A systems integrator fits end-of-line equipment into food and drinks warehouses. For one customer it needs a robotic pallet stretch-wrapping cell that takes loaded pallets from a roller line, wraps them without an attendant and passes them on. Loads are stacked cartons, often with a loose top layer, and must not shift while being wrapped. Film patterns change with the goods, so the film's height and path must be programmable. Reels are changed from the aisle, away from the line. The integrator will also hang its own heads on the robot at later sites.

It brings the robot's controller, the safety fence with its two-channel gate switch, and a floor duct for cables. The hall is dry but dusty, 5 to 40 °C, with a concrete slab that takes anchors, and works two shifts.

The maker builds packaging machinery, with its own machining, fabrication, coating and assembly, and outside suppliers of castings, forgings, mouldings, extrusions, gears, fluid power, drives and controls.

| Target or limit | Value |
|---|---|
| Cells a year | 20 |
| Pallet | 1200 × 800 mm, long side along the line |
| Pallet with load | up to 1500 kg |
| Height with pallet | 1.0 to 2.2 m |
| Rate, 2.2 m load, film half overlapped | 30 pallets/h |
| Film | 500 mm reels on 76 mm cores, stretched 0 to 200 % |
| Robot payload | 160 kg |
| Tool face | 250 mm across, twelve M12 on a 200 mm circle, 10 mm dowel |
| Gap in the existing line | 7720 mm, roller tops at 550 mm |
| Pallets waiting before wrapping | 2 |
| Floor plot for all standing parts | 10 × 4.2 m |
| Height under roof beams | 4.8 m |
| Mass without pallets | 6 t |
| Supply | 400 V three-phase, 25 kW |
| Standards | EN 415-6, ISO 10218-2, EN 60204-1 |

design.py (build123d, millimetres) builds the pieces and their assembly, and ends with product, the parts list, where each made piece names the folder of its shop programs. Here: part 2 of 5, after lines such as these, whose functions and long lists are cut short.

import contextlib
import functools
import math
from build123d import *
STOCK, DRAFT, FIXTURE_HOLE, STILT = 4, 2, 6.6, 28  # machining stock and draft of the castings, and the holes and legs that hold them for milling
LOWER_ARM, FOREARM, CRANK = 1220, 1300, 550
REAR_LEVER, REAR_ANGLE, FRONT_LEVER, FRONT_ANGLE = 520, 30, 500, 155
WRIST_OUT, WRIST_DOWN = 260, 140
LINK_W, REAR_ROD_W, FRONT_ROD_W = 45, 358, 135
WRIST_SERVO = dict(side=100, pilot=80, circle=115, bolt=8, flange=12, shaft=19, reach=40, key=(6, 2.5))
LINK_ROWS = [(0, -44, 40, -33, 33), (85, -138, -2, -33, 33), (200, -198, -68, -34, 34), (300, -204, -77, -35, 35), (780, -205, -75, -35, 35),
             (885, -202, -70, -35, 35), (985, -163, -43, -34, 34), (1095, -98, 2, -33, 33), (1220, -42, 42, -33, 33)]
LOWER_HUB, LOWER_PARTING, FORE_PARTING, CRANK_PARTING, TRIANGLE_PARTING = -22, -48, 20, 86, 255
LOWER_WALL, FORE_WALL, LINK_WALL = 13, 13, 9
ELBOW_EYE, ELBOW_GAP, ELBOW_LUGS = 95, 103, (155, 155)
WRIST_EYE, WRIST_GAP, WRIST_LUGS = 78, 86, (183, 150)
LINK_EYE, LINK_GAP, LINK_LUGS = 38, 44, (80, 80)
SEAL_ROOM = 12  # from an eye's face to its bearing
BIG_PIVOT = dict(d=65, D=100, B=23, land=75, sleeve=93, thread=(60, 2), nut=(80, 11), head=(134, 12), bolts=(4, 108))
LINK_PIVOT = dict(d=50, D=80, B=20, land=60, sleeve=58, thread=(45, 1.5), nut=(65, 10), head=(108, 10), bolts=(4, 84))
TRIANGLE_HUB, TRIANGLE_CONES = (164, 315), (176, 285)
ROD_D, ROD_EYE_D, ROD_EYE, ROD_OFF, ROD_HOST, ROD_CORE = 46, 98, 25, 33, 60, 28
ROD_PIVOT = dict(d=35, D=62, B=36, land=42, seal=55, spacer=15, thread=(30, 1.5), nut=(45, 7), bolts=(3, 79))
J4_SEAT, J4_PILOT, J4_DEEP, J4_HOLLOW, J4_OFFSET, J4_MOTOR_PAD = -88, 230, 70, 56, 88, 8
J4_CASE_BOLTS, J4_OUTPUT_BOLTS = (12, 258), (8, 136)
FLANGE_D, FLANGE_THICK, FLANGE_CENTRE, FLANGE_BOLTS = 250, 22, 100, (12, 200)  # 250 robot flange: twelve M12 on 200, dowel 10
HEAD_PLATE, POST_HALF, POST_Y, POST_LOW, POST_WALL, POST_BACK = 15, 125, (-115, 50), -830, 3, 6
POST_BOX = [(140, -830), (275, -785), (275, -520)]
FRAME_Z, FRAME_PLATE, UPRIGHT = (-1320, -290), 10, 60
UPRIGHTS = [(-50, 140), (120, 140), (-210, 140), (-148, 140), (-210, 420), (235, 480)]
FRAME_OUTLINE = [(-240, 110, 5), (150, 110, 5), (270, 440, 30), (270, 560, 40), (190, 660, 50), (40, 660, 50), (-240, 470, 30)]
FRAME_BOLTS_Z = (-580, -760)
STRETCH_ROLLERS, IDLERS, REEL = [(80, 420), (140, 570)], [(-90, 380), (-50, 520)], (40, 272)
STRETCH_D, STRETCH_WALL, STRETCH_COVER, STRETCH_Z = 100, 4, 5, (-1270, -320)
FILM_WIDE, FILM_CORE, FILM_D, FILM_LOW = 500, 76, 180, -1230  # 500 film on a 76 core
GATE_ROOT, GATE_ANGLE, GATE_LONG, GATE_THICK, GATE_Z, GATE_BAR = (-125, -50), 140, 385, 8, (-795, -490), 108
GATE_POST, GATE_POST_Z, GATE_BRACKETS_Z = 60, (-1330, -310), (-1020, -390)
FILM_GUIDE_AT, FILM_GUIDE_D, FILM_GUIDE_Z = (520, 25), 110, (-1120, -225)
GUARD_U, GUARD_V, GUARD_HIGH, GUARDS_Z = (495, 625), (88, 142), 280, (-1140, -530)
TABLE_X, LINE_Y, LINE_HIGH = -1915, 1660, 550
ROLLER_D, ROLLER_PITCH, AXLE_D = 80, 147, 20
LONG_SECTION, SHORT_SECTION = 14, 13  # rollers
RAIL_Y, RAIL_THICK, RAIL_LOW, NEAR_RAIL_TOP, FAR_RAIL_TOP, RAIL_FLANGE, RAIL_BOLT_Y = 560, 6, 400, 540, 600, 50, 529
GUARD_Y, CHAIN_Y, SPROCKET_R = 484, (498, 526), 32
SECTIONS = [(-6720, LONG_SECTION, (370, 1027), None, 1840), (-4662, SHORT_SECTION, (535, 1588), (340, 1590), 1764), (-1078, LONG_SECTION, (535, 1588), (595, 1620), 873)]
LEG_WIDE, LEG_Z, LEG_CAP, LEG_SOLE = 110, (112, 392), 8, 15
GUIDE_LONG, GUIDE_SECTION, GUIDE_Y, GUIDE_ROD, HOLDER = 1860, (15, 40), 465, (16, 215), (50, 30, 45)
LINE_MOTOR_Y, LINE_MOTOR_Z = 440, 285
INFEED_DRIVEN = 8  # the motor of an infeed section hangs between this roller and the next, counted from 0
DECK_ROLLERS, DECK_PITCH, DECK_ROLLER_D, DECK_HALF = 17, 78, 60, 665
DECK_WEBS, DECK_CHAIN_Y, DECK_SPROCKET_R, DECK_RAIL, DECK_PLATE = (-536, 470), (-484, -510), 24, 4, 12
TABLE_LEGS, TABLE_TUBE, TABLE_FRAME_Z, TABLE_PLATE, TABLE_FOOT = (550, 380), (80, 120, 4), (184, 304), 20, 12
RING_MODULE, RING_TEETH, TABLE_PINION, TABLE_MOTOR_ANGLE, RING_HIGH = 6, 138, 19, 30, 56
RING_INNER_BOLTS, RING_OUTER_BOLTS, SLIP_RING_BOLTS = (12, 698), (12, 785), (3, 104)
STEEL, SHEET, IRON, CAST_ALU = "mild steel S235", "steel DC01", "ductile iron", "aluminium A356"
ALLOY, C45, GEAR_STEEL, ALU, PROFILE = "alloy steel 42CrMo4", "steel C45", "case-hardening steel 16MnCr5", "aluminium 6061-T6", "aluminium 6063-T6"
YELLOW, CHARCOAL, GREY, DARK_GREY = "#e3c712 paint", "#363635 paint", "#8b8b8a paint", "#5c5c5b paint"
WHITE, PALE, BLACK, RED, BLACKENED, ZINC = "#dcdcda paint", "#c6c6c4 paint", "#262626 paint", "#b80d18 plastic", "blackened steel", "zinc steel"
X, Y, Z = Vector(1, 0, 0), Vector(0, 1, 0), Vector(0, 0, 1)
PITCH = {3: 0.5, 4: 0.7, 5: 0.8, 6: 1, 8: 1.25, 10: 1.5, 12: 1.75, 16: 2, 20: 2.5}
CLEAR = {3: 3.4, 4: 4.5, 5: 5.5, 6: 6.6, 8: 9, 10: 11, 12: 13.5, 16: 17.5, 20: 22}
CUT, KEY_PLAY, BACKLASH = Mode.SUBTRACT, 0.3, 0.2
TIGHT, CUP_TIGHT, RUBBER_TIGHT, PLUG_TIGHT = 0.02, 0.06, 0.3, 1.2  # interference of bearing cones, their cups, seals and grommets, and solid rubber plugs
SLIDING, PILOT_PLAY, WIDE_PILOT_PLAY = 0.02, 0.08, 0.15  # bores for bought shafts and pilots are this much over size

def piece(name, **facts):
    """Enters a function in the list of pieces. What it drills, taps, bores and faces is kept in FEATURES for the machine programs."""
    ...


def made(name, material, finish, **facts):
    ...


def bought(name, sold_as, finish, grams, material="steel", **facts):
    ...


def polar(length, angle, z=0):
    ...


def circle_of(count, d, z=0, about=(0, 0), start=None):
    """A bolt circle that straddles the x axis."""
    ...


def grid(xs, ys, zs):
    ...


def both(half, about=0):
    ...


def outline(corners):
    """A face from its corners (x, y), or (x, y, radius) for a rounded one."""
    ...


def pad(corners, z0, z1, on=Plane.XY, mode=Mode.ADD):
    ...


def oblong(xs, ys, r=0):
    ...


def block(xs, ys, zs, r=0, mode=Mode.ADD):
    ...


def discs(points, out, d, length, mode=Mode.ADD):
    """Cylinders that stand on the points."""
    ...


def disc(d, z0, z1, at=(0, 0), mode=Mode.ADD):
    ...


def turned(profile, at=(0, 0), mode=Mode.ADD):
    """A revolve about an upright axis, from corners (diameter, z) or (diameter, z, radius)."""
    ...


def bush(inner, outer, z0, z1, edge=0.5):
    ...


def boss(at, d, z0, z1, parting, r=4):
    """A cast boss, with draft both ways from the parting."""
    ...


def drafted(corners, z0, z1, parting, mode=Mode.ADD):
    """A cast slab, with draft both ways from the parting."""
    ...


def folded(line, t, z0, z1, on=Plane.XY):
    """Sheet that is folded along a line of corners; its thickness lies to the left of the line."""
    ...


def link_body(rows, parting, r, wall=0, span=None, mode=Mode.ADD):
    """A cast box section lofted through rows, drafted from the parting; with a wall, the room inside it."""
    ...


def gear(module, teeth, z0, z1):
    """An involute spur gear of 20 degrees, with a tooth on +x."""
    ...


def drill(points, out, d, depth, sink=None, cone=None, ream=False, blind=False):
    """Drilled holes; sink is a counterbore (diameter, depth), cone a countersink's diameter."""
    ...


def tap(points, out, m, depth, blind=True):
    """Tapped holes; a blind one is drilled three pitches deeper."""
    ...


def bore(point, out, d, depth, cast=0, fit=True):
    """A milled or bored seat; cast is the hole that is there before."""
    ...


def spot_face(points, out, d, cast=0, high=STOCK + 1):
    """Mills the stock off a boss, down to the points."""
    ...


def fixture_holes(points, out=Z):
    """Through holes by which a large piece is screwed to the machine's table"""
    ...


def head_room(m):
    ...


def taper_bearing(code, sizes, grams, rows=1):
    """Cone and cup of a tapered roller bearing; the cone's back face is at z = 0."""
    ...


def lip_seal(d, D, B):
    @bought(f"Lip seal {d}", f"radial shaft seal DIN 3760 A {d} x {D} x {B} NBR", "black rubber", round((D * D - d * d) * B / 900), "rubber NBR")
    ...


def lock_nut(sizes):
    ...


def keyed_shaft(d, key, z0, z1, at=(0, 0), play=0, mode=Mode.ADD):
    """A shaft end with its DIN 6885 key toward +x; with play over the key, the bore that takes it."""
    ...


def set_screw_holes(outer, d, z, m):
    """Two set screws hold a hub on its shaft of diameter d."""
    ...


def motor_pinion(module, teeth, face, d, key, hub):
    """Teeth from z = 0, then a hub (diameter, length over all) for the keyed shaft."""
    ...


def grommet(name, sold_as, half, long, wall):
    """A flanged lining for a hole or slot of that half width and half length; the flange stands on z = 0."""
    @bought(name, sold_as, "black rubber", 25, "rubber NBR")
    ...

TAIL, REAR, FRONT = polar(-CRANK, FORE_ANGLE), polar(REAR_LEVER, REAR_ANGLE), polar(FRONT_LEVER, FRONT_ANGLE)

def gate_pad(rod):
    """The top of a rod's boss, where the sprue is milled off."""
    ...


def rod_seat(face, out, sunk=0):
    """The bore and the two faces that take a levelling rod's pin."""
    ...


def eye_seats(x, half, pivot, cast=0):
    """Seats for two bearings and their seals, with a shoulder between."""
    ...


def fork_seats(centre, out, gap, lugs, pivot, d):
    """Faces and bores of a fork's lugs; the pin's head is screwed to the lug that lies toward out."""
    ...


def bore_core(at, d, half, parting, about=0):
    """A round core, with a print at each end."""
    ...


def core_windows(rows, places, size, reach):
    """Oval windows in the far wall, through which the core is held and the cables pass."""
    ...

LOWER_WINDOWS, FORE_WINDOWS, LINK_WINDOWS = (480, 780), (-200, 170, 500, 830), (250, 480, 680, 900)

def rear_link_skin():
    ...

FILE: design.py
@functools.cache
def rear_link_cores():
    with BuildPart() as room:
        link_body(LINK_ROWS, 0, 6, LINK_WALL, (90, 1120))
        core_windows(LINK_ROWS, LINK_WINDOWS, (90, 50), -85)
    return room.part, bore_core((0, 0), 70, LINK_EYE, 0), bore_core((LOWER_ARM, 0), 70, LINK_EYE, 0)


@made("Rear link", IRON, YELLOW)
def make_rear_link():
    with BuildPart() as p:
        add(rear_link_skin())
        add(rear_link_cores(), mode=CUT)
        for x in (0, LOWER_ARM):
            eye_seats(x, LINK_EYE, LINK_PIVOT, cast=66)
        fixture_holes([(x, y, 0) for x, y in zip(LINK_WINDOWS, (-125, -152, -152, -120))])
    return p.part


@functools.cache
def triangle_skin():
    """Two arms in different planes, and a faceted hub between them."""
    mid = TRIANGLE_PARTING
    along = lambda angle, corners: [(*tuple(polar(u, angle) + polar(v, angle + 90))[:2], 12) for u, v in corners]
    with BuildPart() as p:
        drafted(along(REAR_ANGLE, [(-20, -105), (170, -125), (REAR_LEVER + 10, -105), (REAR_LEVER, 25), (180, 40), (-20, 100)]), mid - 8, mid + 40, mid)
        drafted(along(FRONT_ANGLE, [(-20, -78), (FRONT_LEVER, -50), (FRONT_LEVER, 52), (-20, 125)]), mid - 38, mid + 7, mid)
        drafted(along(FRONT_ANGLE, [(150, -48), (420, -36), (420, 44), (150, 80)]), mid + 1, mid + 8, mid + 8, CUT)
        boss((0, 0), 170, TRIANGLE_HUB[0] - STOCK, mid, mid)
        facets = [(-135, -45), (-20, -122), (135, -45), (110, 75), (-10, 92), (-110, 70)]
        loft([Pos(0, 0, w) * outline([(x * f, y * f) for x, y in facets]) for w, f in ((mid - 30, 0.94), (mid, 1), (TRIANGLE_HUB[1] + STOCK, 0.72))], ruled=True)
        boss(REAR, 118, mid - 12, REAR_ROD_W - ROD_OFF + STOCK, mid)
        boss(FRONT, 118, FRONT_ROD_W + ROD_OFF - STOCK, mid + 12, mid)
    return p.part


@functools.cache
def triangle_cores():
    mid = TRIANGLE_PARTING
    with BuildPart() as p:
        boss((0, 0), 90, TRIANGLE_HUB[0] - 45, TRIANGLE_HUB[1] + 45, mid)
        boss((0, 0), 130, mid - 45, mid - 4, mid)
        boss(REAR, ROD_CORE, mid - 45, mid + 110, mid)
        boss(FRONT, ROD_CORE, mid - 125, mid, mid)
        boss(FRONT, 62, FRONT_ROD_W + ROD_OFF + ROD_HOST + STOCK, mid + 50, mid)
    return tuple(p.solids())


@made("Elbow triangle", IRON, YELLOW)
def make_elbow_triangle():
    (inner, outer), B = TRIANGLE_HUB, BIG_PIVOT["B"]
    with BuildPart() as p:
        add(triangle_skin())
        add(triangle_cores(), mode=CUT)
        spot_face([Z * inner], -Z, 176, cast=80)
        spot_face([Z * outer], Z, 220, cast=80)
        bore(Z * inner, -Z, BIG_PIVOT["D"] - CUP_TIGHT, TRIANGLE_CONES[0] + B - inner, cast=80)
        bore(Z * outer, Z, BIG_PIVOT["D"] - CUP_TIGHT, outer - TRIANGLE_CONES[1] + B, cast=80)
        fixture_holes([polar(390, REAR_ANGLE - 4), polar(190, REAR_ANGLE - 20), polar(390, FRONT_ANGLE), polar(190, FRONT_ANGLE)])
        rod_seat(REAR + Z * (REAR_ROD_W - ROD_OFF), Z, sunk=23)
        rod_seat(FRONT + Z * (FRONT_ROD_W + ROD_OFF), -Z, sunk=40)
    return p.part


@functools.cache
def rod_skin(length):
    """The rear rod has a collar and a thinner neck at its upper end."""
    neck = [(length - 300, ROD_D), (length - 240, 38)] if length == LOWER_ARM else []
    shank = [(30, ROD_D), *neck, (length - 30, neck[-1][1] if neck else ROD_D)]
    with BuildPart() as p:
        revolve(outline([(30, 0), *((x, d / 2) for x, d in shank), (length - 30, 0)]), Axis.X)
        if neck:
            drafted(oblong((length - 325, length - 210), both(35), 8), -24.5, 24.5, 0)
        for x in (0, length):
            boss((x, 0), ROD_EYE_D, *both(ROD_EYE + STOCK), 0)
    return p.part


def rod_eye(x, out):
    deep = ROD_EYE + ROD_OFF - ROD_PIVOT["spacer"]
    for way in (Z, -Z):
        spot_face([X * x + way * ROD_EYE], way, ROD_EYE_D + 6)
    bore(X * x + Z * ROD_EYE, Z, ROD_PIVOT["seal"], 2 * ROD_EYE)
    bore(X * x + out * ROD_EYE, out, ROD_PIVOT["D"] - CUP_TIGHT, deep, cast=ROD_PIVOT["seal"] - 1)
    tap(circle_of(*ROD_PIVOT["bolts"], out.Z * ROD_EYE, (x, 0), 0), out, 5, 12)
    fixture_holes([(abs(x - inward), 0, 0) for inward in (85, 150)])


@made("Rear rod", IRON, YELLOW)
def make_rear_rod():
    with BuildPart() as p:
        add(rod_skin(LOWER_ARM))
        rod_eye(0, Z)
        rod_eye(LOWER_ARM, Z)
    return p.part


@made("Front rod", IRON, YELLOW)
def make_front_rod():
    with BuildPart() as p:
        add(rod_skin(FOREARM))
        rod_eye(0, -Z)
        rod_eye(FOREARM, Z)
    return p.part


# ---------------------------------------------------------------- Pivots
BIG_PIVOT.update(bearing=taper_bearing("32013 X", BIG_PIVOT, 630), lip=lip_seal(75, 100, 10), lock=lock_nut(BIG_PIVOT))
LINK_PIVOT.update(bearing=taper_bearing("32010 X", LINK_PIVOT, 370), lip=lip_seal(60, 80, 10), lock=lock_nut(LINK_PIVOT))
ROD_PIVOT.update(bearing=taper_bearing("32007 X/DF matched pair", ROD_PIVOT, 450, rows=2), lip=lip_seal(42, 55, 6), lock=lock_nut(ROD_PIVOT))
ELBOW_GRIP = ELBOW_LUGS[0] + TRIANGLE_CONES[1]  # from a pin's head to its nut
WRIST_GRIP = WRIST_LUGS[0] + WRIST_EYE - SEAL_ROOM + BIG_PIVOT["sleeve"]
LINK_GRIP = LINK_LUGS[0] + LINK_EYE - SEAL_ROOM + LINK_PIVOT["sleeve"]
ROD_GRIP = ROD_PIVOT["B"] + ROD_PIVOT["spacer"] + ROD_HOST


def pin_thread(pivot, grip):
    return [{"male": True, "d": pivot["thread"][0], "pitch": pivot["thread"][1], "from": [0, 0, -grip - pivot["nut"][1] - 3], "to": [0, 0, 2 - grip]}]


def pin_shank(pivot, grip):
    """The bearing seat's end and the thread, as corners of a profile."""
    d, m, end = pivot["d"] + TIGHT, pivot["thread"][0], -grip - pivot["nut"][1] - 3
    return [(d, 8 - grip), (d - 2, 7 - grip), (m, 7 - grip), (m, end + 1.5), (m - 3, end), (0, end)]


def fork_pin(name, pivot, shoulder, grip):
    """A flanged pin: the seal's land reaches to the first bearing, and the nut draws the rest against it."""
    (head, thick), land = pivot["head"], pivot["land"] - 0.12
    with BuildPart() as p:
        turned([(0, thick), (head - 3, thick), (head, thick - 1.5), (head, 0), (land, 0), (land, 1 - shoulder), (land - 1, -shoulder),
                (pivot["d"] + TIGHT, -shoulder), *pin_shank(pivot, grip)])
        drill(circle_of(*pivot["bolts"], thick), Z, CLEAR[8], thick, cone=18)
        tie_holes(name)
    return p.part


@made("Elbow shaft", ALLOY, BLACKENED, threads=pin_thread(BIG_PIVOT, ELBOW_GRIP))
def make_elbow_shaft():
    return fork_pin("Elbow shaft", BIG_PIVOT, ELBOW_LUGS[0] - ELBOW_EYE + SEAL_ROOM, ELBOW_GRIP)


@made("Wrist shaft", ALLOY, BLACKENED, threads=pin_thread(BIG_PIVOT, WRIST_GRIP))
def make_wrist_shaft():
    return fork_pin("Wrist shaft", BIG_PIVOT, WRIST_LUGS[0] - WRIST_EYE + SEAL_ROOM, WRIST_GRIP)


@made("Link pin", ALLOY, YELLOW, threads=pin_thread(LINK_PIVOT, LINK_GRIP))
def make_link_pin():
    return fork_pin("Link pin", LINK_PIVOT, LINK_LUGS[0] - LINK_EYE + SEAL_ROOM, LINK_GRIP)


@made("Rod pin", ALLOY, YELLOW, threads=pin_thread(ROD_PIVOT, ROD_GRIP))
def make_rod_pin():
    with BuildPart() as p:
        turned([(0, 6), (42, 6), (44, 5), (44, 0), (ROD_PIVOT["d"] + TIGHT, 0), *pin_shank(ROD_PIVOT, ROD_GRIP)])
    return p.part


def sleeve(pivot, length):
    with BuildPart() as p:
        bush(pivot["d"] + 0.1, pivot["land"] - 0.12, 0, length)
    return p.part


@made("Pivot sleeve", C45, BLACKENED)
def make_pivot_sleeve():
    return sleeve(BIG_PIVOT, BIG_PIVOT["sleeve"])


@made("Link sleeve", C45, BLACKENED)
def make_link_sleeve():
    return sleeve(LINK_PIVOT, LINK_PIVOT["sleeve"])


@made("Rod spacer", C45, BLACKENED)
def make_rod_spacer():
    return sleeve(ROD_PIVOT, ROD_PIVOT["spacer"])


ROD_CAP = 6


def rod_cap():
    spigot, D = ROD_EYE + ROD_OFF - ROD_PIVOT["spacer"] - ROD_PIVOT["B"], ROD_PIVOT["D"] - 0.2
    with BuildPart() as p:
        turned([(0, ROD_CAP), (94, ROD_CAP), (96, ROD_CAP - 1), (96, 0), (D, 0), (D, 0.5 - spigot), (D - 1, -spigot), (0, -spigot)])
        bore((0, 0, -spigot), -Z, 53, spigot + 1, fit=False)
        drill(circle_of(*ROD_PIVOT["bolts"], ROD_CAP, start=0), Z, CLEAR[5], ROD_CAP, cone=11.2)
    return p.part


make_rod_cap = made("Rod cap", C45, YELLOW)(rod_cap)
make_dark_rod_cap = piece("Dark rod cap", folder="rod_cap", material=C45, finish=CHARCOAL)(rod_cap)


@bought("Hub cover", "end cover seal 100 x 10 NBR", YELLOW, 70, "rubber NBR")
def make_hub_cover():
    with BuildPart() as p:
        turned([(0, 0), (100 + RUBBER_TIGHT, 0), (100 + RUBBER_TIGHT, -10), (94, -10), (94, -3), (0, -3)])
    return p.part


# ---------------------------------------------------------------- Wrist
J4_AXIS = Vector(-WRIST_OUT, 0)
J4_MOTOR = J4_AXIS + Y * J4_OFFSET
ROD_ON_WRIST = Vector(FRONT.X, ROD_OFF - FRONT_ROD_W, FRONT.Y)


@functools.cache
def wrist_casting():
    """A drum for the reducer, a fork for the forearm, and a windowed horn for the front rod."""
    rod = ROD_ON_WRIST
    with BuildPart() as p:
        turned([(0, J4_SEAT - STOCK), (292, J4_SEAT - STOCK), (288, 2, 12), (0, 2)], J4_AXIS)
        block(both(54, J4_MOTOR.X), both(54, J4_MOTOR.Y), (-30, J4_MOTOR_PAD + STOCK), 12)
        for s, lug in zip((1, -1), WRIST_LUGS):
            pad([(0, -68), (0, 68), (-120, 50, 60), (-200, 70 if s > 0 else -5), (-230, -10), (-230, -80), (-90, -80, 60)], *sorted((s * WRIST_GAP, s * (WRIST_GAP + 42))), Plane.XZ)
            discs([-Y * s * WRIST_GAP], -Y * s, 146, lug - WRIST_GAP + STOCK)
        pad([(-372, -40), (-130, -40), (-130, 45), (rod.X + 30, rod.Z + 44), (rod.X - 48, rod.Z - 22)], -rod.Y - 48, -rod.Y - 6, Plane.XZ)
        pad([(-345, 28, 10), (-205, 28, 10), (-412, 168, 10)], -rod.Y - 50, -rod.Y, Plane.XZ, CUT)
        for x, zs in ((-175, (8, 44)), (-115, (-55, 22))):  # pockets between the ribs of the near wall
            pad(oblong(both(22, x), zs, 8), WRIST_GAP + 22, WRIST_GAP + 43, Plane.XZ, CUT)
        discs([rod - Y * STOCK], Y, 112, ROD_HOST + 2 * STOCK)
        discs([gate_pad(rod) - Z * 20], Z, 46, 20 + STOCK)
        discs([rod - Y * STOCK], Y, ROD_CORE, ROD_HOST + 2 * STOCK, CUT)
        discs([-Y * 200], Y, BIG_PIVOT["land"] - 2 * STOCK, 400, CUT)
        disc(J4_PILOT - 2 * STOCK, J4_SEAT - STOCK, J4_SEAT + J4_DEEP + 2, J4_AXIS, CUT)
        disc(J4_HOLLOW, -40, 30, J4_AXIS, CUT)
    return p.part


@made("Wrist housing", CAST_ALU, YELLOW)
def make_wrist_housing():
    with BuildPart() as p:
        add(wrist_casting())
        spot_face([J4_AXIS + Z * J4_SEAT], -Z, 298, cast=J4_PILOT - 10)
        bore(J4_AXIS + Z * J4_SEAT, -Z, J4_PILOT + WIDE_PILOT_PLAY, J4_DEEP + 1, cast=J4_PILOT - 2 * STOCK)
        tap(circle_of(*J4_CASE_BOLTS, J4_SEAT, J4_AXIS), -Z, 8, 20)
        spot_face([J4_MOTOR + Z * J4_MOTOR_PAD], Z, 150)
        bore(J4_MOTOR + Z * J4_MOTOR_PAD, Z, WRIST_SERVO["pilot"] + PILOT_PLAY, 6)
        bore(J4_MOTOR + Z * (J4_MOTOR_PAD - 6), Z, 40, 19, fit=False)
        tap(circle_of(4, WRIST_SERVO["circle"], J4_MOTOR_PAD, J4_MOTOR), Z, 8, 15)
        fork_seats(Vector(), -Y, WRIST_GAP, WRIST_LUGS, BIG_PIVOT, 146)
        rod_seat(ROD_ON_WRIST, -Y)
        spot_face([gate_pad(ROD_ON_WRIST)], Z, 52)
        fixture_holes(circle_of(2, 170, 0, J4_AXIS, 0) + [J4_AXIS + polar(82, a) for a in (20, 160, 200, 340)])
        fixture_holes([(-300, 0, 118), (-405, 0, 90), (-200, 0, 80)], -Y)
        tie_holes("Wrist housing")
    return p.part


J4_REDUCER = "hollow cycloidal reducer with input stage, 80:1, 490 N m, with main bearings and seals"
J4_OUTPUT, J4_INPUT_GRIP = FLANGE_THICK - WRIST_DOWN - J4_SEAT, (WRIST_SERVO["shaft"], 76, 6)


@bought("Wrist reducer case", J4_REDUCER, YELLOW, 9500)
def make_j4_case():
    with BuildPart() as p:
        turned([(176.1, -20), (282, -20), (282, 0), (J4_PILOT - 0.06, 0), (J4_PILOT - 0.06, J4_DEEP - 1), (J4_PILOT - 2, J4_DEEP), (J4_HOLLOW, J4_DEEP), (J4_HOLLOW, 36.1), (176.1, 36.1)])
        disc(34.1, 36.1, J4_DEEP, (0, J4_OFFSET), CUT)
        drill(circle_of(*J4_CASE_BOLTS), Z, CLEAR[8], 20)
    return p.part


@bought("Wrist reducer output", J4_REDUCER, "steel", 8000)
def make_j4_output():
    with BuildPart() as p:
        turned([(J4_HOLLOW, J4_OUTPUT - 4), (88, J4_OUTPUT - 4), (89.96, J4_OUTPUT - 3), (89.96, J4_OUTPUT), (176, J4_OUTPUT), (176, 36), (J4_HOLLOW, 36)])
        tap(circle_of(*J4_OUTPUT_BOLTS, J4_OUTPUT), -Z, 10, 20)
    return p.part


@bought("Wrist reducer input gear", J4_REDUCER, "steel", 250)
def make_j4_input():
    with BuildPart() as p:
        bush(0, 34, 36.3, J4_DEEP + 14)
        keyed_shaft(WRIST_SERVO["shaft"], WRIST_SERVO["key"], 54, J4_DEEP + 14, play=KEY_PLAY, mode=CUT)
        set_screw_holes(34, *J4_INPUT_GRIP)
    return p.part


@made("Tool flange", C45, YELLOW)
def make_tool_flange():
    with BuildPart() as p:
        turned([(J4_HOLLOW, 8), (FLANGE_CENTRE, 8), (FLANGE_CENTRE, 1), (FLANGE_CENTRE + 2, 0), (FLANGE_D - 2, 0), (FLANGE_D, 1), (FLANGE_D, FLANGE_THICK - 1),
                (FLANGE_D - 2, FLANGE_THICK), (92, FLANGE_THICK), (90, FLANGE_THICK - 1), (90, FLANGE_THICK - 5), (J4_HOLLOW, FLANGE_THICK - 5)])
        drill(circle_of(*J4_OUTPUT_BOLTS), -Z, CLEAR[10], FLANGE_THICK, cone=22.4)
        tap(circle_of(*FLANGE_BOLTS), -Z, 12, FLANGE_THICK, blind=False)
        drill([(FLANGE_BOLTS[1] / 2, 0, 0)], -Z, 10, FLANGE_THICK, ream=True)
    return p.part


# ---------------------------------------------------------------- Bought units that several groups use
def gearmotor(name, sold_as, kg, shaft, bolts, motor, gearbox=None, finish=BLACK, tapped_end=0):
    """Case and output shaft of a gearmotor with a tapped face at z = 0, its shaft (d, length, key) pointing down.
    motor is (d, length); with a gearbox (half its width, height, the motor's offset in y and z) the motor lies along +x."""
    (d, reach, key), (m, circle), (motor_d, motor_long) = shaft, bolts, motor
    half, high, y, z = gearbox or 4 * [0]
    toward = -Y if y else Z  # the side of a lying motor's terminal box
    box, shaft_grams = Vector(half + 0.4 * motor_long, y, z) + toward * (motor_d / 2 + 5), round(d * d * (reach + 80) / 160)

    @bought(f"{name} case", sold_as, finish, 1000 * kg - shaft_grams)
    def make_case():
        with BuildPart() as p:
            if gearbox:
                disc(circle + 2.5 * m, 0, 12)
                block(both(half), (-half, max(half, y + motor_d / 2)), (10, high), 22)
                discs([(half - 5, y, z)], X, motor_d - 8, 0.7 * motor_long + 5)
                discs([(half + 0.7 * motor_long, y, z)], X, motor_d, 0.3 * motor_long)
                block(both(50, box.X), both(48 if y == 0 else 30, box.Y), both(30 if y == 0 else 48, box.Z), 8)
            else:
                turned([(0, 0), (motor_d - 6, 0), (motor_d - 6, 0.68 * motor_long), (motor_d, 0.68 * motor_long), (motor_d, motor_long, 14), (0, motor_long)])
                block((0, motor_d / 2 + 45), both(45), both(48, 0.42 * motor_long), 8)
            disc(d + 0.06, 0, 70, mode=CUT)
            disc(d + 11, 40, 60, mode=CUT)
            tap(circle_of(4, circle), -Z, m, 2 * m + 1)
        return p.part

    @bought(f"{name} shaft", sold_as, "steel", shaft_grams)
    def make_shaft():
        with BuildPart() as p:
            keyed_shaft(d, key, -reach, min(0, 110 - reach))
            disc(d, -reach, 69)
            disc(d + 10, 40.1, 59.9)
            if tapped_end:
                tap([-Z * reach], -Z, tapped_end, 2 * tapped_end)
        return p.part
    make_case.bolts, make_case.shaft = bolts, (d, key)
    make_case.socket = (box + X * 50 + toward * 14, X) if gearbox else (Vector(motor_d / 2 + 22, -45, 0.42 * motor_long), -Y)
    return make_case, make_shaft


def sprocket(r, z):
    """Teeth between two shoulders, on which the chain's plates ride."""
    teeth = round(2 * math.pi * (r + 6) / 15.875)
    pad([tuple(polar(r + (8 if k % 3 else 1), 120 * k / teeth))[:2] for k in range(3 * teeth)], z - 4, z + 4)
    disc(2 * r, z - 9, z + 9)


def roller(name, sold_as, d, tube, axle, kg, chains=(), r=0, collar=None, finish="zinc steel"):
    """Tube and fixed axle of a conveyor roller along z, with its ball bearings inside."""
    @bought(f"{name} tube", sold_as, finish, round(720 * kg))
    def make_tube():
        with BuildPart() as p:
            disc(d, *tube)
            for z in chains:
                sprocket(r, z)
                disc(2 * r - 12, 0, z)
            if collar:
                disc(2 * d, collar - 8, collar)
            disc(AXLE_D + 0.06, *axle, mode=CUT)
        return p.part

    @bought(f"{name} axle", sold_as, ZINC, round(280 * kg))
    def make_axle():
        with BuildPart() as p:
            disc(AXLE_D, *axle)
            if collar:  # it stands on one end, on a foot
                disc(60, axle[0], tube[0] - 1)
            tap([Z * axle[0]], -Z, 10, 20)
            tap([Z * axle[1]], Z, 10, 20)
        return p.part
    return make_tube, make_axle


def loop_round(centres, r):
    """The face inside a belt that lies at radius r round wheels, which are listed anticlockwise."""
    points, edges = [Vector(*c) for c in centres], []
    for a, b, c in zip(points, points[1:] + points[:1], (points * 2)[2:]):
        u, v = (b - a).normalized(), (c - b).normalized()
        edges += [Edge.make_line(a + u.cross(Z) * r, b + u.cross(Z) * r), Edge.make_three_point_arc(b + u.cross(Z) * r, b + (u - v).normalized() * r, b + v.cross(Z) * r)]
    return Face(Wire(edges))


def chain(name, centres, r):
    links = 2 * round(loop_round(centres, r + 6).outer_wire().length / 15.875 / 2)

    @bought(name, f"roller chain ISO 606 10B-1, {links} links with its connecting link", BLACKENED, 15 * links)
    def make_chain():
        with BuildPart() as p:
            extrude(loop_round(centres, r + 13), amount=8, both=True)
            extrude(loop_round(centres, r), amount=8, both=True, mode=CUT)
            extrude(loop_round(centres, r + 8.5), amount=4.5, both=True, mode=CUT)
        return p.part
    return make_chain


def guided_cylinder(name, sold_as, thick, wide, long, out, stroke, kg):
    """Body and slide of an electric cylinder with two guide rods. It stands on z = 0; the face of its tool plate is at z = out."""
    rods = [(0, y) for y in (-0.33 * wide, 0, 0.33 * wide)]
    rod_end, plate = 4 - stroke[0], 12

    @bought(f"{name} body", sold_as, "aluminium", 700 * kg, "aluminium")
    def make_body():
        with BuildPart() as p:
            block(both(thick / 2), both(wide / 2), (0, long), 5)
            for at in rods:
                disc(20.06, 2, long, at, CUT)
            disc(27, 4, rod_end + 10 + stroke[1], mode=CUT)
            drill(grid(thick / 2, both(0.44 * wide), (0.15 * long, 0.85 * long)), X, CLEAR[6], thick)
        return p.part

    @bought(f"{name} slide", sold_as, "chrome", 300 * kg)
    def make_slide():
        with BuildPart() as p:
            block(both(thick / 2), both(wide / 2), (out - plate, out), 5)
            for at in rods:
                disc(20, rod_end, out - plate, at)
            disc(26, rod_end, rod_end + 10)
            tap(grid(0, both(0.165 * wide), out), Z, 8, plate, blind=False)
        return p.part
    return make_body, make_slide


def block_sensor(name, sold_as):
    @bought(name, sold_as, DARK_GREY, 90, "plastic")
    def make_sensor():
        with BuildPart() as p:
            block(both(30), both(15), (0, 8), 3)
            block(both(15), both(15), (8, 42), 3)
            discs([(0, 15, 24)], Y, 12, 10)
            drill(grid(both(23), 0, 8), Z, CLEAR[5], 8)
        return p.part
    return make_sensor


make_photocell = block_sensor("Photocell", "diffuse photocell 24 V PNP, M12 plug")
make_home_switch = block_sensor("Home switch", "inductive proximity switch 24 V PNP, 20 mm range, M12 plug")


# ---------------------------------------------------------------- Film head
POST_OUTLINE = [(-POST_HALF, -HEAD_PLATE), (-POST_HALF, POST_LOW), *POST_BOX, (POST_HALF, POST_BOX[-1][1]), (POST_HALF, -HEAD_PLATE)]
POST_INSIDE = (POST_Y[0] + POST_WALL, POST_Y[1] - POST_BACK)
GATE_BOLTS = grid(-POST_HALF, GATE_ROOT[1] - 42, [z + k for z in (GATE_Z[0] + 55, GATE_Z[1] - 55) for k in both(18)])
POST_PORT, PORT_HALF = Vector(7, POST_Y[1], -660), (22, 82)
FRAME_BOLTS = grid([x for x, _ in UPRIGHTS[:2]], POST_INSIDE[1], FRAME_BOLTS_Z)
make_post_grommet = grommet("Post grommet", "oval cable grommet 44 x 164, NBR", *PORT_HALF, POST_BACK)
FRAME_HIGH = FRAME_Z[1] - FRAME_Z[0]


@made("Head plate", STEEL, YELLOW)
def make_head_plate():
    with BuildPart() as p:
        pad([(-131, POST_Y[0] - 6, 12), (131, POST_Y[0] - 6, 12), (131, 125, 72), (-131, 125, 72)], -HEAD_PLATE, 0)
        disc(J4_HOLLOW, -HEAD_PLATE, 0, mode=CUT)
        drill(circle_of(*FLANGE_BOLTS), Z, CLEAR[12], HEAD_PLATE)
        drill([X * FLANGE_BOLTS[1] / 2], Z, 10.05, HEAD_PLATE, ream=True)
    return p.part


@made("Post front", STEEL, YELLOW)
def make_post_front():
    with BuildPart() as p:
        pad(POST_OUTLINE, -POST_INSIDE[0], -POST_Y[0], Plane.XZ)
    return p.part


@made("Post back", STEEL, YELLOW)
def make_post_back():
    with BuildPart() as p:
        pad(POST_OUTLINE, -POST_Y[1], -POST_INSIDE[1], Plane.XZ)
        pad(oblong(both(PORT_HALF[0], POST_PORT.X), both(PORT_HALF[1], POST_PORT.Z), PORT_HALF[0] - 1), -POST_Y[1], -POST_INSIDE[1], Plane.XZ, CUT)
        tie_holes("Post back", POST_BACK)
        discs(FRAME_BOLTS, Y, CLEAR[10], POST_BACK, CUT)
    return p.part


@made("Post side", STEEL, YELLOW)
def make_post_side():
    with BuildPart() as p:
        block((-POST_HALF, POST_BACK - POST_HALF), POST_INSIDE, (POST_LOW, -HEAD_PLATE))
        discs(GATE_BOLTS, X, CLEAR[10], POST_BACK, CUT)
    return p.part


@bought("Weld nut", "weld nut DIN 929 M10", "steel", 10, threads=[{"male": False, "d": 10, "pitch": PITCH[10], "from": [0, 0, 0], "to": [0, 0, 8]}])
def make_weld_nut():
    with BuildPart() as p:
        with BuildSketch():
            RegularPolygon(8.5, 6, major_radius=False)
            Circle(5, mode=CUT)
        extrude(amount=8)
    return p.part


@made("Post wrap", STEEL, YELLOW)
def make_post_wrap():
    with BuildPart() as p:
        folded(POST_OUTLINE[2:], POST_WALL, -POST_INSIDE[1], -POST_INSIDE[0], Plane.XZ)
    return p.part


def slotted_section(z0, z1):
    """A length of 60 x 60 aluminium section with a slot in each face, drilled for the screws that hold the frame to the post."""
    half = UPRIGHT / 2
    face = [(half, 3 - half), (half, -5), (half - 5, -5), (half - 5, -10), (half - 13, -7), (half - 13, 7), (half - 5, 10), (half - 5, 5), (half, 5), (half, half - 3)]
    pad([tuple(polar(u, a) + polar(v, a + 90))[:2] for a in range(0, 360, 90) for u, v in face], z0, z1)
    discs(grid(both(20), both(20), z0), Z, 14, z1 - z0, CUT)
    disc(8.4, z0, z1, mode=CUT)
    drill(grid(0, half, FRAME_BOLTS_Z), Y, CLEAR[10], UPRIGHT)


@made("Upright", PROFILE, "#77777a aluminium")
def make_upright():
    with BuildPart() as p:
        slotted_section(*FRAME_Z)
        tap([Z * FRAME_Z[0]], -Z, 10, 25)
        tap([Z * FRAME_Z[1]], Z, 10, 25)
    return p.part


@made("Frame spacer", PROFILE, "#77777a aluminium")
def make_frame_spacer():
    with BuildPart() as p:
        slotted_section(FRAME_BOLTS_Z[1] - 40, FRAME_BOLTS_Z[0] + 40)
    return p.part


STRETCH_MOTOR = gearmotor("Stretch motor", "servo geared motor 400 V 0.75 kW 4:1 with encoder, 750 rpm, 9 N m", 9, (20, 70, (6, 2.5)), (8, 100), (136, 250))
FLANGE_BEARING_BOLTS = both(45)  # UCFL 204


@made("Frame top", ALU, "#9a9a9c aluminium")
def make_frame_top():
    with BuildPart() as p:
        pad(FRAME_OUTLINE, 0, FRAME_PLATE)
        discs(UPRIGHTS + IDLERS, Z, CLEAR[10], FRAME_PLATE, CUT)
        discs(STRETCH_ROLLERS, Z, 40, FRAME_PLATE, CUT)
        drill([q for at in STRETCH_ROLLERS for q in circle_of(4, STRETCH_MOTOR[0].bolts[1], FRAME_PLATE, at)], Z, CLEAR[8], FRAME_PLATE)
        tie_holes("Frame top", FRAME_PLATE)
    return p.part


@made("Frame bottom", ALU, "#77777a aluminium")
def make_frame_bottom():
    with BuildPart() as p:
        pad(FRAME_OUTLINE, -FRAME_PLATE, 0)
        pad([(-190, 195, 20), (10, 195, 20), (10, 340, 20), (-190, 340, 20)], -FRAME_PLATE, 0, mode=CUT)
        pad([(70, 195, 20), (145, 195, 15), (200, 360, 20), (70, 360, 20)], -FRAME_PLATE, 0, mode=CUT)
        discs(UPRIGHTS + IDLERS + [REEL], -Z, CLEAR[10], FRAME_PLATE, CUT)
        drill([(x + k, y, 0) for x, y in STRETCH_ROLLERS for k in FLANGE_BEARING_BOLTS], Z, CLEAR[10], FRAME_PLATE)
    return p.part


STRETCH_BORE, HUB_RIM, HUB_DEEP, HUB_BOSS, JOURNAL = STRETCH_D - 2 * STRETCH_WALL, 5, 35, 16, 19.96
DRIVE_HUB_GRIP, JOURNAL_GRIP = (20, HUB_BOSS / 2, 8), (JOURNAL, 29, 5)


@made("Stretch tube", ALU, "aluminium")
def make_stretch_tube():
    with BuildPart() as p:
        disc(STRETCH_D, STRETCH_Z[0] + HUB_RIM, STRETCH_Z[1] - HUB_RIM)
        disc(STRETCH_BORE, *STRETCH_Z, mode=CUT)
    return p.part


@made("Stretch cover", "rubber NBR", "black rubber")
def make_stretch_cover():
    with BuildPart() as p:
        disc(STRETCH_D + 2 * STRETCH_COVER, FILM_LOW - 25, FILM_LOW + FILM_WIDE + 275)
        disc(STRETCH_D, *STRETCH_Z, mode=CUT)
    return p.part


def hub_rim():
    """A plug that is bonded into the tube, as corners of a profile."""
    return [(STRETCH_D - 1, 0), (STRETCH_D, -0.5), (STRETCH_D, -HUB_RIM), (STRETCH_BORE - 0.2, -HUB_RIM), (STRETCH_BORE - 0.2, 1 - HUB_DEEP), (STRETCH_BORE - 2.2, -HUB_DEEP)]


@made("Drive hub", ALU, "aluminium")
def make_drive_hub():
    with BuildPart() as p:
        turned([(21, HUB_BOSS), (40, HUB_BOSS), (41, HUB_BOSS - 0.5), (41, 0), *hub_rim(), (20 + SLIDING, -HUB_DEEP), (20 + SLIDING, HUB_BOSS - 0.5)])
        keyed_shaft(*STRETCH_MOTOR[0].shaft, -HUB_DEEP, HUB_BOSS, play=KEY_PLAY, mode=CUT)
        set_screw_holes(41, *DRIVE_HUB_GRIP)
    return p.part


@made("Journal hub", ALU, "aluminium")
def make_journal_hub():
    with BuildPart() as p:
        turned([(0, 46), (18, 46), (JOURNAL, 45), (JOURNAL, 17), (28, 17), (28, 0), *hub_rim(), (0, -HUB_DEEP)])
    return p.part


@bought("Flange bearing housing", "flange ball bearing unit UCFL 204", DARK_GREY, 350)
def make_flange_bearing_housing():
    with BuildPart() as p:
        pad([(-56, -12, 10), (0, -36, 30), (56, -12, 10), (56, 12, 10), (0, 36, 30), (-56, 12, 10)], 0, 11)
        disc(60, 11, 26)
        disc(29.06, 0, 26, mode=CUT)
        drill(grid(FLANGE_BEARING_BOLTS, 0, 11), Z, 12, 11)
    return p.part


@bought("Flange bearing ring", "flange ball bearing unit UCFL 204", "steel", 100)
def make_flange_bearing_ring():
    with BuildPart() as p:
        bush(20, 29, 2, 33)
        set_screw_holes(29, *JOURNAL_GRIP)
    return p.part


IDLER = roller("Film idler", "aluminium idler roller 50 x 1000 on ball bearings", 50, (FRAME_Z[0] + 15, FRAME_Z[1] - 15), FRAME_Z, 2.2, finish="aluminium")
MANDREL = roller("Reel mandrel", "unwind mandrel for 76 cores on ball bearings, with drag brake", FILM_CORE, (FRAME_Z[0] + 15, FILM_LOW + 400), (FRAME_Z[0], FILM_LOW + 400), 3, collar=FILM_LOW)


@bought("Film reel", "stretch film 500 mm x 17 um on a 76 core", "#8296b4 plastic", 9800, "LDPE", prop=True)
def make_film_reel():
    with BuildPart() as p:
        bush(FILM_CORE, FILM_D, FILM_LOW, FILM_LOW + FILM_WIDE, 2)
    return p.part


GATE = Pos(*GATE_ROOT) * Rot(0, 0, GATE_ANGLE)


@made("Gate", STEEL, YELLOW)
def make_gate():
    end = Vector(*GATE_ROOT) + polar(GATE_LONG, GATE_ANGLE)
    with BuildPart() as p:
        folded([(GATE_ROOT[0], GATE_ROOT[1] - 62), GATE_ROOT, (end.X, end.Y)], GATE_THICK, *GATE_Z)
        pad(oblong((75, GATE_LONG + 20), (GATE_Z[0] + GATE_BAR, GATE_Z[1] - GATE_BAR), 8), -20, 20, Plane(GATE * Location(Plane.XZ)), CUT)
        drill([q - X * GATE_THICK for q in GATE_BOLTS], -X, CLEAR[10], GATE_THICK)
    return p.part


def box_tube(w, h, wall, z0, z1):
    with BuildPart() as p:
        block(both(w / 2), both(h / 2), (z0, z1), 2 * wall)
        block(both(w / 2 - wall), both(h / 2 - wall), (z0, z1), wall, CUT)
    return p.part


@made("Gate post", STEEL, GREY)
def make_gate_post():
    return box_tube(GATE_POST, GATE_POST, 3, *GATE_POST_Z)


@made("Gate post lid", STEEL, GREY)
def make_gate_post_lid():
    with BuildPart() as p:
        block(both(GATE_POST / 2), both(GATE_POST / 2), (0, 3), 6)
    return p.part


@made("Gate bracket", STEEL, DARK_GREY)
def make_gate_bracket():
    root, (u0, u1), nose = GATE_LONG + GATE_POST, GUARD_U, GUARD_V[1] - 2
    with BuildPart() as p:
        pad([(root, -18), (root + 30, -45), (u1 - 6, -45), (u1 - 6, nose), (u0 + 6, nose), (u0 + 6, 86), (root + 22, 84), (root, 26)], 0, 8)
        disc(FILM_GUIDE_D + 0.4, 0, 8, FILM_GUIDE_AT, CUT)
    return p.part


@made("Film guide tube", STEEL, "#d2a90c paint")
def make_film_guide_tube():
    with BuildPart() as p:
        disc(FILM_GUIDE_D, *FILM_GUIDE_Z)
        disc(FILM_GUIDE_D - 4, *FILM_GUIDE_Z, mode=CUT)
    return p.part


@made("Tube lid", STEEL, "#d2a90c paint")
def make_tube_lid():
    with BuildPart() as p:
        disc(FILM_GUIDE_D, 0, 3)
    return p.part


@made("Film guard", SHEET, YELLOW)
def make_film_guard():
    (u0, u1), (v0, v1) = GUARD_U, GUARD_V
    with BuildPart() as p:
        folded([(u1, v0), (u1, v1), (u0, v1), (u0, v0)], 2, 0, GUARD_HIGH)
        with BuildSketch(Plane.XZ.offset(-v1)):
            with Locations(((u0 + u1) / 2, GUARD_HIGH / 2)), GridLocations(46, 40, 2, 6):
                SlotOverall(32, 9)
        extrude(amount=2, mode=CUT)
    return p.part


@made("Wiper plate", STEEL, "#727272 paint")
def make_wiper_plate():
    with BuildPart() as p:
        folded([(560, -48), (670, -48), (705, -13)], 3, -1140, -265)
    return p.part


# ---------------------------------------------------------------- Conveyors
ROLLER_Z, DECK_ROLLER_Z = LINE_HIGH - ROLLER_D / 2, LINE_HIGH - DECK_ROLLER_D / 2
CAP_BOLTS, HOLDER_BOLTS, SENSOR_BOLTS = both(ROLLER_PITCH / 2), both(17), both(45)
ROD_HIGH = 28  # of a guide's rod in its holder


def roller_places(count):
    return [(k + 0.5) * ROLLER_PITCH for k in range(count)]


def holder_bolts(count):
    return [x + k for _, n, _, holders, _ in SECTIONS if n == count for x in holders or () for k in HOLDER_BOLTS]


def side_rail(count, s):
    """A channel that opens inward; s is -1 on the near side, and 1 on the far side, where it is higher and houses the chains."""
    length, top, inner = count * ROLLER_PITCH, FAR_RAIL_TOP if s > 0 else NEAR_RAIL_TOP, s * (RAIL_Y - RAIL_FLANGE)
    rollers = roller_places(count)
    legs = [x + k for _, n, places, _, _ in SECTIONS if n == count for x in places for k in CAP_BOLTS]
    sensors = [x + k for _, n, _, _, x in SECTIONS if n == count and x and s < 0 for k in SENSOR_BOLTS]
    with BuildPart() as p:
        folded([(inner, RAIL_LOW), (s * RAIL_Y, RAIL_LOW), (s * RAIL_Y, top), (inner, top)][::s], RAIL_THICK, 0, length, Plane.YZ)
        discs(grid(rollers, s * RAIL_Y, ROLLER_Z), -Y * s, CLEAR[10], RAIL_THICK, CUT)
        tap(grid(legs + rollers[:2] + rollers[INFEED_DRIVEN:INFEED_DRIVEN + 2] + rollers[-1:], s * RAIL_BOLT_Y, RAIL_LOW), -Z, 6, RAIL_THICK, blind=False)
        tap(grid(holder_bolts(count), s * RAIL_BOLT_Y, top), Z, 6, RAIL_THICK, blind=False)
        if sensors:
            tap(grid(sensors, -RAIL_Y, RAIL_LOW + 28), -Y, 6, RAIL_THICK, blind=False)
    return p.part

def chain_guard(count):
    top = FAR_RAIL_TOP + 2
    with BuildPart() as p:
        folded([(RAIL_Y - 8, top), (GUARD_Y, top), (GUARD_Y, 440)], 2, 0, count * ROLLER_PITCH, Plane.YZ)
        with BuildSketch(Plane.XZ.offset(-GUARD_Y)):
            with Locations([(x, ROLLER_Z - 50) for x in roller_places(count)]):
                SlotCenterToCenter(100, 2 * SPROCKET_R - 6, rotation=90)
        extrude(amount=-2, mode=CUT)
        discs(grid(holder_bolts(count), RAIL_BOLT_Y, top), -Z, CLEAR[6], 2, CUT)
    return p.part


@made("Long near rail", STEEL, GREY)
def make_long_near_rail():
    return side_rail(LONG_SECTION, -1)


@made("Long far rail", STEEL, GREY)
def make_long_far_rail():
    return side_rail(LONG_SECTION, 1)


@made("Long chain guard", SHEET, GREY)
def make_long_chain_guard():
    return chain_guard(LONG_SECTION)


@made("Short near rail", STEEL, GREY)
def make_short_near_rail():
    return side_rail(SHORT_SECTION, -1)


@made("Short far rail", STEEL, GREY)
def make_short_far_rail():
    return side_rail(SHORT_SECTION, 1)


@made("Short chain guard", SHEET, GREY)
def make_short_chain_guard():
    return chain_guard(SHORT_SECTION)


LEG_Y, FOOT_Y = (RAIL_Y - RAIL_FLANGE, RAIL_Y), RAIL_Y - 22


@made("Leg", STEEL, GREY)
def make_leg():
    half = LEG_WIDE / 2
    with BuildPart() as p:
        folded([(-half, LEG_Y[1]), (-half, LEG_Y[0]), (half, LEG_Y[0]), (half, LEG_Y[1])], RAIL_THICK, *LEG_Z)
    return p.part


@made("Leg cap", STEEL, GREY)
def make_leg_cap():
    with BuildPart() as p:
        block(both(88), (LEG_Y[0] - 6, LEG_Y[1]), (LEG_Z[1], LEG_Z[1] + LEG_CAP), 4)
        drill(grid(CAP_BOLTS, RAIL_BOLT_Y, LEG_Z[1]), -Z, CLEAR[6], LEG_CAP)
    return p.part


@made("Leg sole", STEEL, GREY)
def make_leg_sole():
    with BuildPart() as p:
        block(both(LEG_WIDE / 2), (LEG_Y[0] - 4, LEG_Y[1] + 4), (LEG_Z[0] - LEG_SOLE, LEG_Z[0]), 4)
        tap([(0, FOOT_Y, LEG_Z[0])], Z, 20, LEG_SOLE, blind=False)
    return p.part


@made("Cross tube", STEEL, DARK_GREY)
def make_cross_tube():
    return box_tube(60, 60, 3, *both(LEG_Y[0]))


@bought("Levelling foot", "levelling foot M20 x 160, base 110 with anchor hole", ZINC, 900, threads=[{"male": True, "d": 20, "pitch": 2.5, "from": [0, 0, 35], "to": [0, 0, 185]}])
def make_levelling_foot():
    with BuildPart() as p:
        turned([(0, 0), (110, 0), (110, 7), (40, 20), (30, 35), (20, 35), (20, 185), (0, 185)])
        disc(11, 0, 20, (0, -42), CUT)
    return p.part


@made("Guide bar", STEEL, GREY)
def make_guide_bar():
    with BuildPart() as p:
        block(both(GUIDE_SECTION[0] / 2), both(GUIDE_SECTION[1] / 2), (0, GUIDE_LONG))
    return p.part


@made("Guide rod", STEEL, "#c4c4c4 paint")
def make_guide_rod():
    with BuildPart() as p:
        disc(GUIDE_ROD[0], 0, GUIDE_ROD[1])
    return p.part


@made("Guide holder", ALU, "#6a6a6c aluminium")
def make_guide_holder():
    long, wide, high = HOLDER
    with BuildPart() as p:
        block(both(long / 2), both(wide / 2), (0, high))
        drill([(0, wide / 2, ROD_HIGH)], Y, GUIDE_ROD[0] + 0.2, wide)
        drill(grid(HOLDER_BOLTS, 0, high), Z, CLEAR[6], high)
        tap([Z * high], Z, 6, high - ROD_HIGH - 6, blind=False)
    return p.part


SENSOR_BRACKET, PHOTOCELL_X, PHOTOCELL_Y, PHOTOCELL_Z = 6, (0, 55), -350, 321


@made("Sensor bracket", STEEL, GREY)
def make_sensor_bracket():
    """It reaches in under the pallet's outer board,"""
    with BuildPart() as p:
        folded([(PHOTOCELL_Y + 40, PHOTOCELL_Z), (-RAIL_Y, PHOTOCELL_Z), (-RAIL_Y, RAIL_LOW + 42)], SENSOR_BRACKET, -70, 70, Plane.YZ)
        discs(grid(SENSOR_BOLTS, -RAIL_Y, RAIL_LOW + 28), -Y, CLEAR[6], SENSOR_BRACKET, CUT)
        pad(oblong(both(25), (350, 392), 8), RAIL_Y, RAIL_Y + SENSOR_BRACKET, Plane.XZ, CUT)
        tap(grid(PHOTOCELL_X, both(23, PHOTOCELL_Y), PHOTOCELL_Z), Z, 5, SENSOR_BRACKET, blind=False)
    return p.part


MOTOR_BRACKET, SPROCKET_GRIP = 10, (25, -19, 8)
DRIVE_GUARD_BOLTS = grid(both(125), LINE_MOTOR_Y + MOTOR_BRACKET, LINE_MOTOR_Z)
LINE_MOTOR = gearmotor("Conveyor motor", "helical geared motor 400 V 0.75 kW 20:1, 70 rpm, 95 N m", 22, (25, CHAIN_Y[0] + 9 - LINE_MOTOR_Y, (8, 3)), (10, 130), (170, 440))


@made("Motor bracket", STEEL, GREY)
def make_motor_bracket():
    with BuildPart() as p:
        folded([(RAIL_Y, RAIL_LOW), (LINE_MOTOR_Y, RAIL_LOW), (LINE_MOTOR_Y, LINE_MOTOR_Z - 90)], MOTOR_BRACKET, -160, 160, Plane.YZ)
        block(both(122), both(13, CHAIN_Y[0]), (RAIL_LOW - MOTOR_BRACKET, RAIL_LOW), 6, CUT)
        drill(grid(CAP_BOLTS, RAIL_BOLT_Y, RAIL_LOW), Z, CLEAR[6], MOTOR_BRACKET)
        discs([(0, LINE_MOTOR_Y, LINE_MOTOR_Z)], Y, 50, MOTOR_BRACKET, CUT)
        discs([(q.X, LINE_MOTOR_Y, LINE_MOTOR_Z + q.Y) for q in circle_of(4, LINE_MOTOR[0].bolts[1])], Y, CLEAR[10], MOTOR_BRACKET, CUT)
        tap(DRIVE_GUARD_BOLTS, Y, 6, MOTOR_BRACKET, blind=False)
    return p.part


@made("Drive guard", SHEET, GREY)
def make_drive_guard():
    """It covers the chain where that runs onto the motor's sprocket"""
    face, back = DRIVE_GUARD_BOLTS[0].Y, CHAIN_Y[0] + 18
    with BuildPart() as p:
        folded([(-140, face), (-100, face), (-100, back), (100, back), (100, face), (140, face)], 2, LINE_MOTOR_Z - 90, RAIL_LOW - 28)
        discs(DRIVE_GUARD_BOLTS, Y, CLEAR[6], 2, CUT)
    return p.part


@bought("Drive sprocket", "sprocket 10B-1, 15 teeth, bore 25 with keyway", BLACKENED, 400)
def make_drive_sprocket():
    with BuildPart() as p:
        sprocket(SPROCKET_R, 0)
        disc(50, -30, 0)
        keyed_shaft(*LINE_MOTOR[0].shaft, -30, 9, play=KEY_PLAY, mode=CUT)
        set_screw_holes(50, *SPROCKET_GRIP)
    return p.part


LINE_ROLLER = roller("Line roller", "pallet conveyor roller 80 x 3 on ball bearings, two sprockets 10B-1 of 15 teeth", ROLLER_D, (8 - LEG_Y[0], GUARD_Y - 4),
                     both(RAIL_Y - RAIL_THICK), 10, CHAIN_Y, SPROCKET_R)
make_line_chain = chain("Line chain", [(0, 0), (ROLLER_PITCH, 0)], SPROCKET_R)
make_drive_chain = chain("Drive chain", [(0, 0), (ROLLER_PITCH, 0), (ROLLER_PITCH / 2, ROLLER_Z - LINE_MOTOR_Z)], SPROCKET_R)

# ---------------------------------------------------------------- Turntable
RING_Z, TABLE_ENDS = TABLE_FRAME_Z[1] + TABLE_PLATE, both(TABLE_LEGS[1] + 110)
DECK_Z = RING_Z + RING_HIGH + DECK_PLATE
TABLE_MOTOR_AT = polar(RING_MODULE * (RING_TEETH + TABLE_PINION) / 2, TABLE_MOTOR_ANGLE)
DRIVE_PLATE, DRIVE_PLATE_BOLTS = 15, [Vector(x, y, RING_Z) for x, y in ((487, 317), (487, 118), (335, 317), (420, 118))]
HOME_SWITCH_AT = Vector(-460, -150, RING_Z)
GAP_EYES = grid(both(695), PHOTOCELL_Y, RING_Z)  # photocells that look up between the deck and the gap rollers
DECK_PLACES = [(k - DECK_ROLLERS // 2) * DECK_PITCH for k in range(DECK_ROLLERS)]
DECK_BOLTS = grid((-480, -160, 160, 480), DECK_WEBS[1] + 44, DECK_Z)
TABLE_MOTOR = gearmotor("Table motor", "bevel geared motor 400 V 3 kW 9.4:1, 155 rpm, 175 N m, with brake and encoder", 48, (40, 88, (12, 3)), (12, 140), (180, 400), (88, 200, 0, 105))


@made("Table beam", STEEL, CHARCOAL)
def make_table_beam():
    return box_tube(*TABLE_TUBE, *both(TABLE_LEGS[0] - TABLE_TUBE[0] / 2))


@made("Table end", STEEL, CHARCOAL)
def make_table_end():
    return box_tube(*TABLE_TUBE, *TABLE_ENDS)


@made("Table end lid", STEEL, CHARCOAL)
def make_table_end_lid():
    with BuildPart() as p:
        block(both(TABLE_TUBE[0] / 2), both(TABLE_TUBE[1] / 2), (0, 3), 2 * TABLE_TUBE[2])
    return p.part


@made("Table leg", STEEL, CHARCOAL)
def make_table_leg():
    return box_tube(60, 60, 4, TABLE_FOOT, TABLE_FRAME_Z[0])


@made("Table foot", STEEL, CHARCOAL)
def make_table_foot():
    with BuildPart() as p:
        block(both(75), both(50), (0, TABLE_FOOT), 10)
        discs(grid(both(54), 0, 0), Z, 14, TABLE_FOOT, CUT)
    return p.part


@made("Table plate", STEEL, CHARCOAL)
def make_table_plate():
    low = TABLE_FRAME_Z[1]
    with BuildPart() as p:
        block(both(TABLE_LEGS[0] + 20), both(TABLE_LEGS[1] + 20), (low, RING_Z), 20)
        block(both(725), both(20, PHOTOCELL_Y), (low, RING_Z), 5)  # tongues for the gap photocells
        disc(84, low, RING_Z, mode=CUT)
        disc(RING_MODULE * (TABLE_PINION + 3), low, RING_Z, TABLE_MOTOR_AT, CUT)
        discs(circle_of(4, 400, low), Z, 210, TABLE_PLATE, CUT)
        drill(DRIVE_PLATE_BOLTS, Z, CLEAR[12], TABLE_PLATE)
        tap(circle_of(*RING_INNER_BOLTS, RING_Z), Z, 12, TABLE_PLATE, blind=False)
        tap(circle_of(*SLIP_RING_BOLTS, RING_Z), Z, 6, TABLE_PLATE, blind=False)
        tap([HOME_SWITCH_AT + Y * k for k in both(23)], Z, 5, 10)
        tap([q + X * k for q in GAP_EYES for k in both(23)], Z, 5, 10)
    return p.part


@made("Table motor plate", STEEL, CHARCOAL)
def make_table_motor_plate():
    """Motor and pinion come off with it, and the play of its screws sets the backlash"""
    top = TABLE_FRAME_Z[1]
    with BuildPart() as p:
        block((315, 505), (100, 335), (top - DRIVE_PLATE, top), 10)
        disc(60, top - DRIVE_PLATE, top, TABLE_MOTOR_AT, CUT)
        drill(circle_of(4, TABLE_MOTOR[0].bolts[1], top, TABLE_MOTOR_AT), Z, CLEAR[12], DRIVE_PLATE, cone=26.9)
        tap([q - Z * TABLE_PLATE for q in DRIVE_PLATE_BOLTS], Z, 12, DRIVE_PLATE, blind=False)
    return p.part


SLEWING_RING = "four-point slewing bearing VSA 20 0744, external gear module 6, 138 teeth, sealed"


@bought("Slewing inner ring", SLEWING_RING, "steel", 26000)
def make_slewing_inner_ring():
    with BuildPart() as p:
        turned([(672, 0), (742, 0), (742, 20), (756, 28), (742, 36), (742, 44), (672, 44)])
        drill(circle_of(*RING_INNER_BOLTS, 44), Z, CLEAR[12], 44, sink=head_room(12))
    return p.part


@bought("Slewing gear ring", SLEWING_RING, "steel", 33000)
def make_slewing_gear_ring():
    with BuildPart() as p:
        gear(RING_MODULE, RING_TEETH, 12, RING_HIGH)
        turned([(0, 0), (742.1, 0), (742.1, 20), (756.1, 28), (742.1, 36), (742.1, 60), (0, 60)], mode=CUT)
        tap(circle_of(*RING_OUTER_BOLTS, RING_HIGH), Z, 12, 22)
    return p.part


TABLE_PINION_SIZES = dict(module=RING_MODULE, teeth=TABLE_PINION, face=37, d=TABLE_MOTOR[0].shaft[0], key=TABLE_MOTOR[0].shaft[1], hub=(62, 51))


@made("Table pinion", GEAR_STEEL, "steel")
def make_table_pinion():
    with BuildPart() as p:
        motor_pinion(**TABLE_PINION_SIZES)
    return p.part


SLIP_RING = "slip ring, 4 ways, 24 V 12 A"


@bought("Slip ring stator", SLIP_RING, "aluminium", 900, "aluminium")
def make_slip_ring_stator():
    with BuildPart() as p:
        turned([(0, -90), (80, -90), (80, 0), (122, 0), (122, 6), (40.06, 6), (40.06, -70), (0, -70)])
        drill(circle_of(*SLIP_RING_BOLTS, 6), Z, CLEAR[6], 6)
    return p.part


@bought("Slip ring rotor", SLIP_RING, "aluminium", 400, "aluminium")
def make_slip_ring_rotor():
    with BuildPart() as p:
        turned([(0, -69.9), (40, -69.9), (40, RING_HIGH - 10), (122, RING_HIGH - 10), (122, RING_HIGH), (0, RING_HIGH)])
        tap(circle_of(*SLIP_RING_BOLTS, RING_HIGH, start=0), Z, 6, 10, blind=False)
        drill(circle_of(*SLIP_RING_BOLTS, RING_HIGH), Z, 13, 10)
    return p.part


@made("Deck plate", STEEL, CHARCOAL)
def make_deck_plate():
    low = DECK_Z - DECK_PLATE
    with BuildPart() as p:
        block(both(620), (DECK_WEBS[0] + 4, DECK_WEBS[1] + 60), (low, DECK_Z), 10)
        disc(50, low, DECK_Z, mode=CUT)
        disc(70, low, DECK_Z, (HOME_SWITCH_AT.X, HOME_SWITCH_AT.Y), CUT)  # the home switch drops out under this hole
        discs(circle_of(4, 420, low), Z, 230, DECK_PLATE, CUT)
        discs(circle_of(*RING_OUTER_BOLTS, low), Z, CLEAR[12], DECK_PLATE, CUT)
        drill(circle_of(*SLIP_RING_BOLTS, DECK_Z, start=0), Z, CLEAR[6], DECK_PLATE)
        tap(DECK_BOLTS, Z, 8, DECK_PLATE, blind=False)
        tie_holes("Deck plate", DECK_PLATE)
    return p.part


@made("Deck chain rail", STEEL, "#d2a90c paint")
def make_deck_chain_rail():
    web = DECK_WEBS[0] - DECK_RAIL
    with BuildPart() as p:
        folded([(web + 70, 566), (web, 566), (web, DECK_Z), (web + 70, DECK_Z)], DECK_RAIL, -DECK_HALF, DECK_HALF, Plane.YZ)
        discs(grid(DECK_PLACES, web, DECK_ROLLER_Z), Y, CLEAR[10], DECK_RAIL, CUT)
    return p.part


@made("Deck rail", STEEL, YELLOW)
def make_deck_rail():
    web = DECK_WEBS[1]
    with BuildPart() as p:
        folded([(web + 32, 552), (web, 552), (web, DECK_Z), (web + 60, DECK_Z)], DECK_RAIL, -DECK_HALF, DECK_HALF, Plane.YZ)
        discs(grid(DECK_PLACES, web, DECK_ROLLER_Z), Y, CLEAR[10], DECK_RAIL, CUT)
        discs(DECK_BOLTS, Z, CLEAR[8], DECK_RAIL, CUT)
    return p.part


DECK_ROLLER = roller("Deck roller", "conveyor roller 60 x 3 on ball bearings, two sprockets 10B-1 of 12 teeth", DECK_ROLLER_D, (-462, 445), DECK_WEBS, 7, DECK_CHAIN_Y, DECK_SPROCKET_R)
MOTOR_ROLLER = roller("Motor roller", "pallet motor roller 60, 24 V 200 W, 95 rpm, 16 N m, with brake and two sprockets 10B-1", DECK_ROLLER_D, (-462, 445), DECK_WEBS, 10,
                      DECK_CHAIN_Y, DECK_SPROCKET_R)
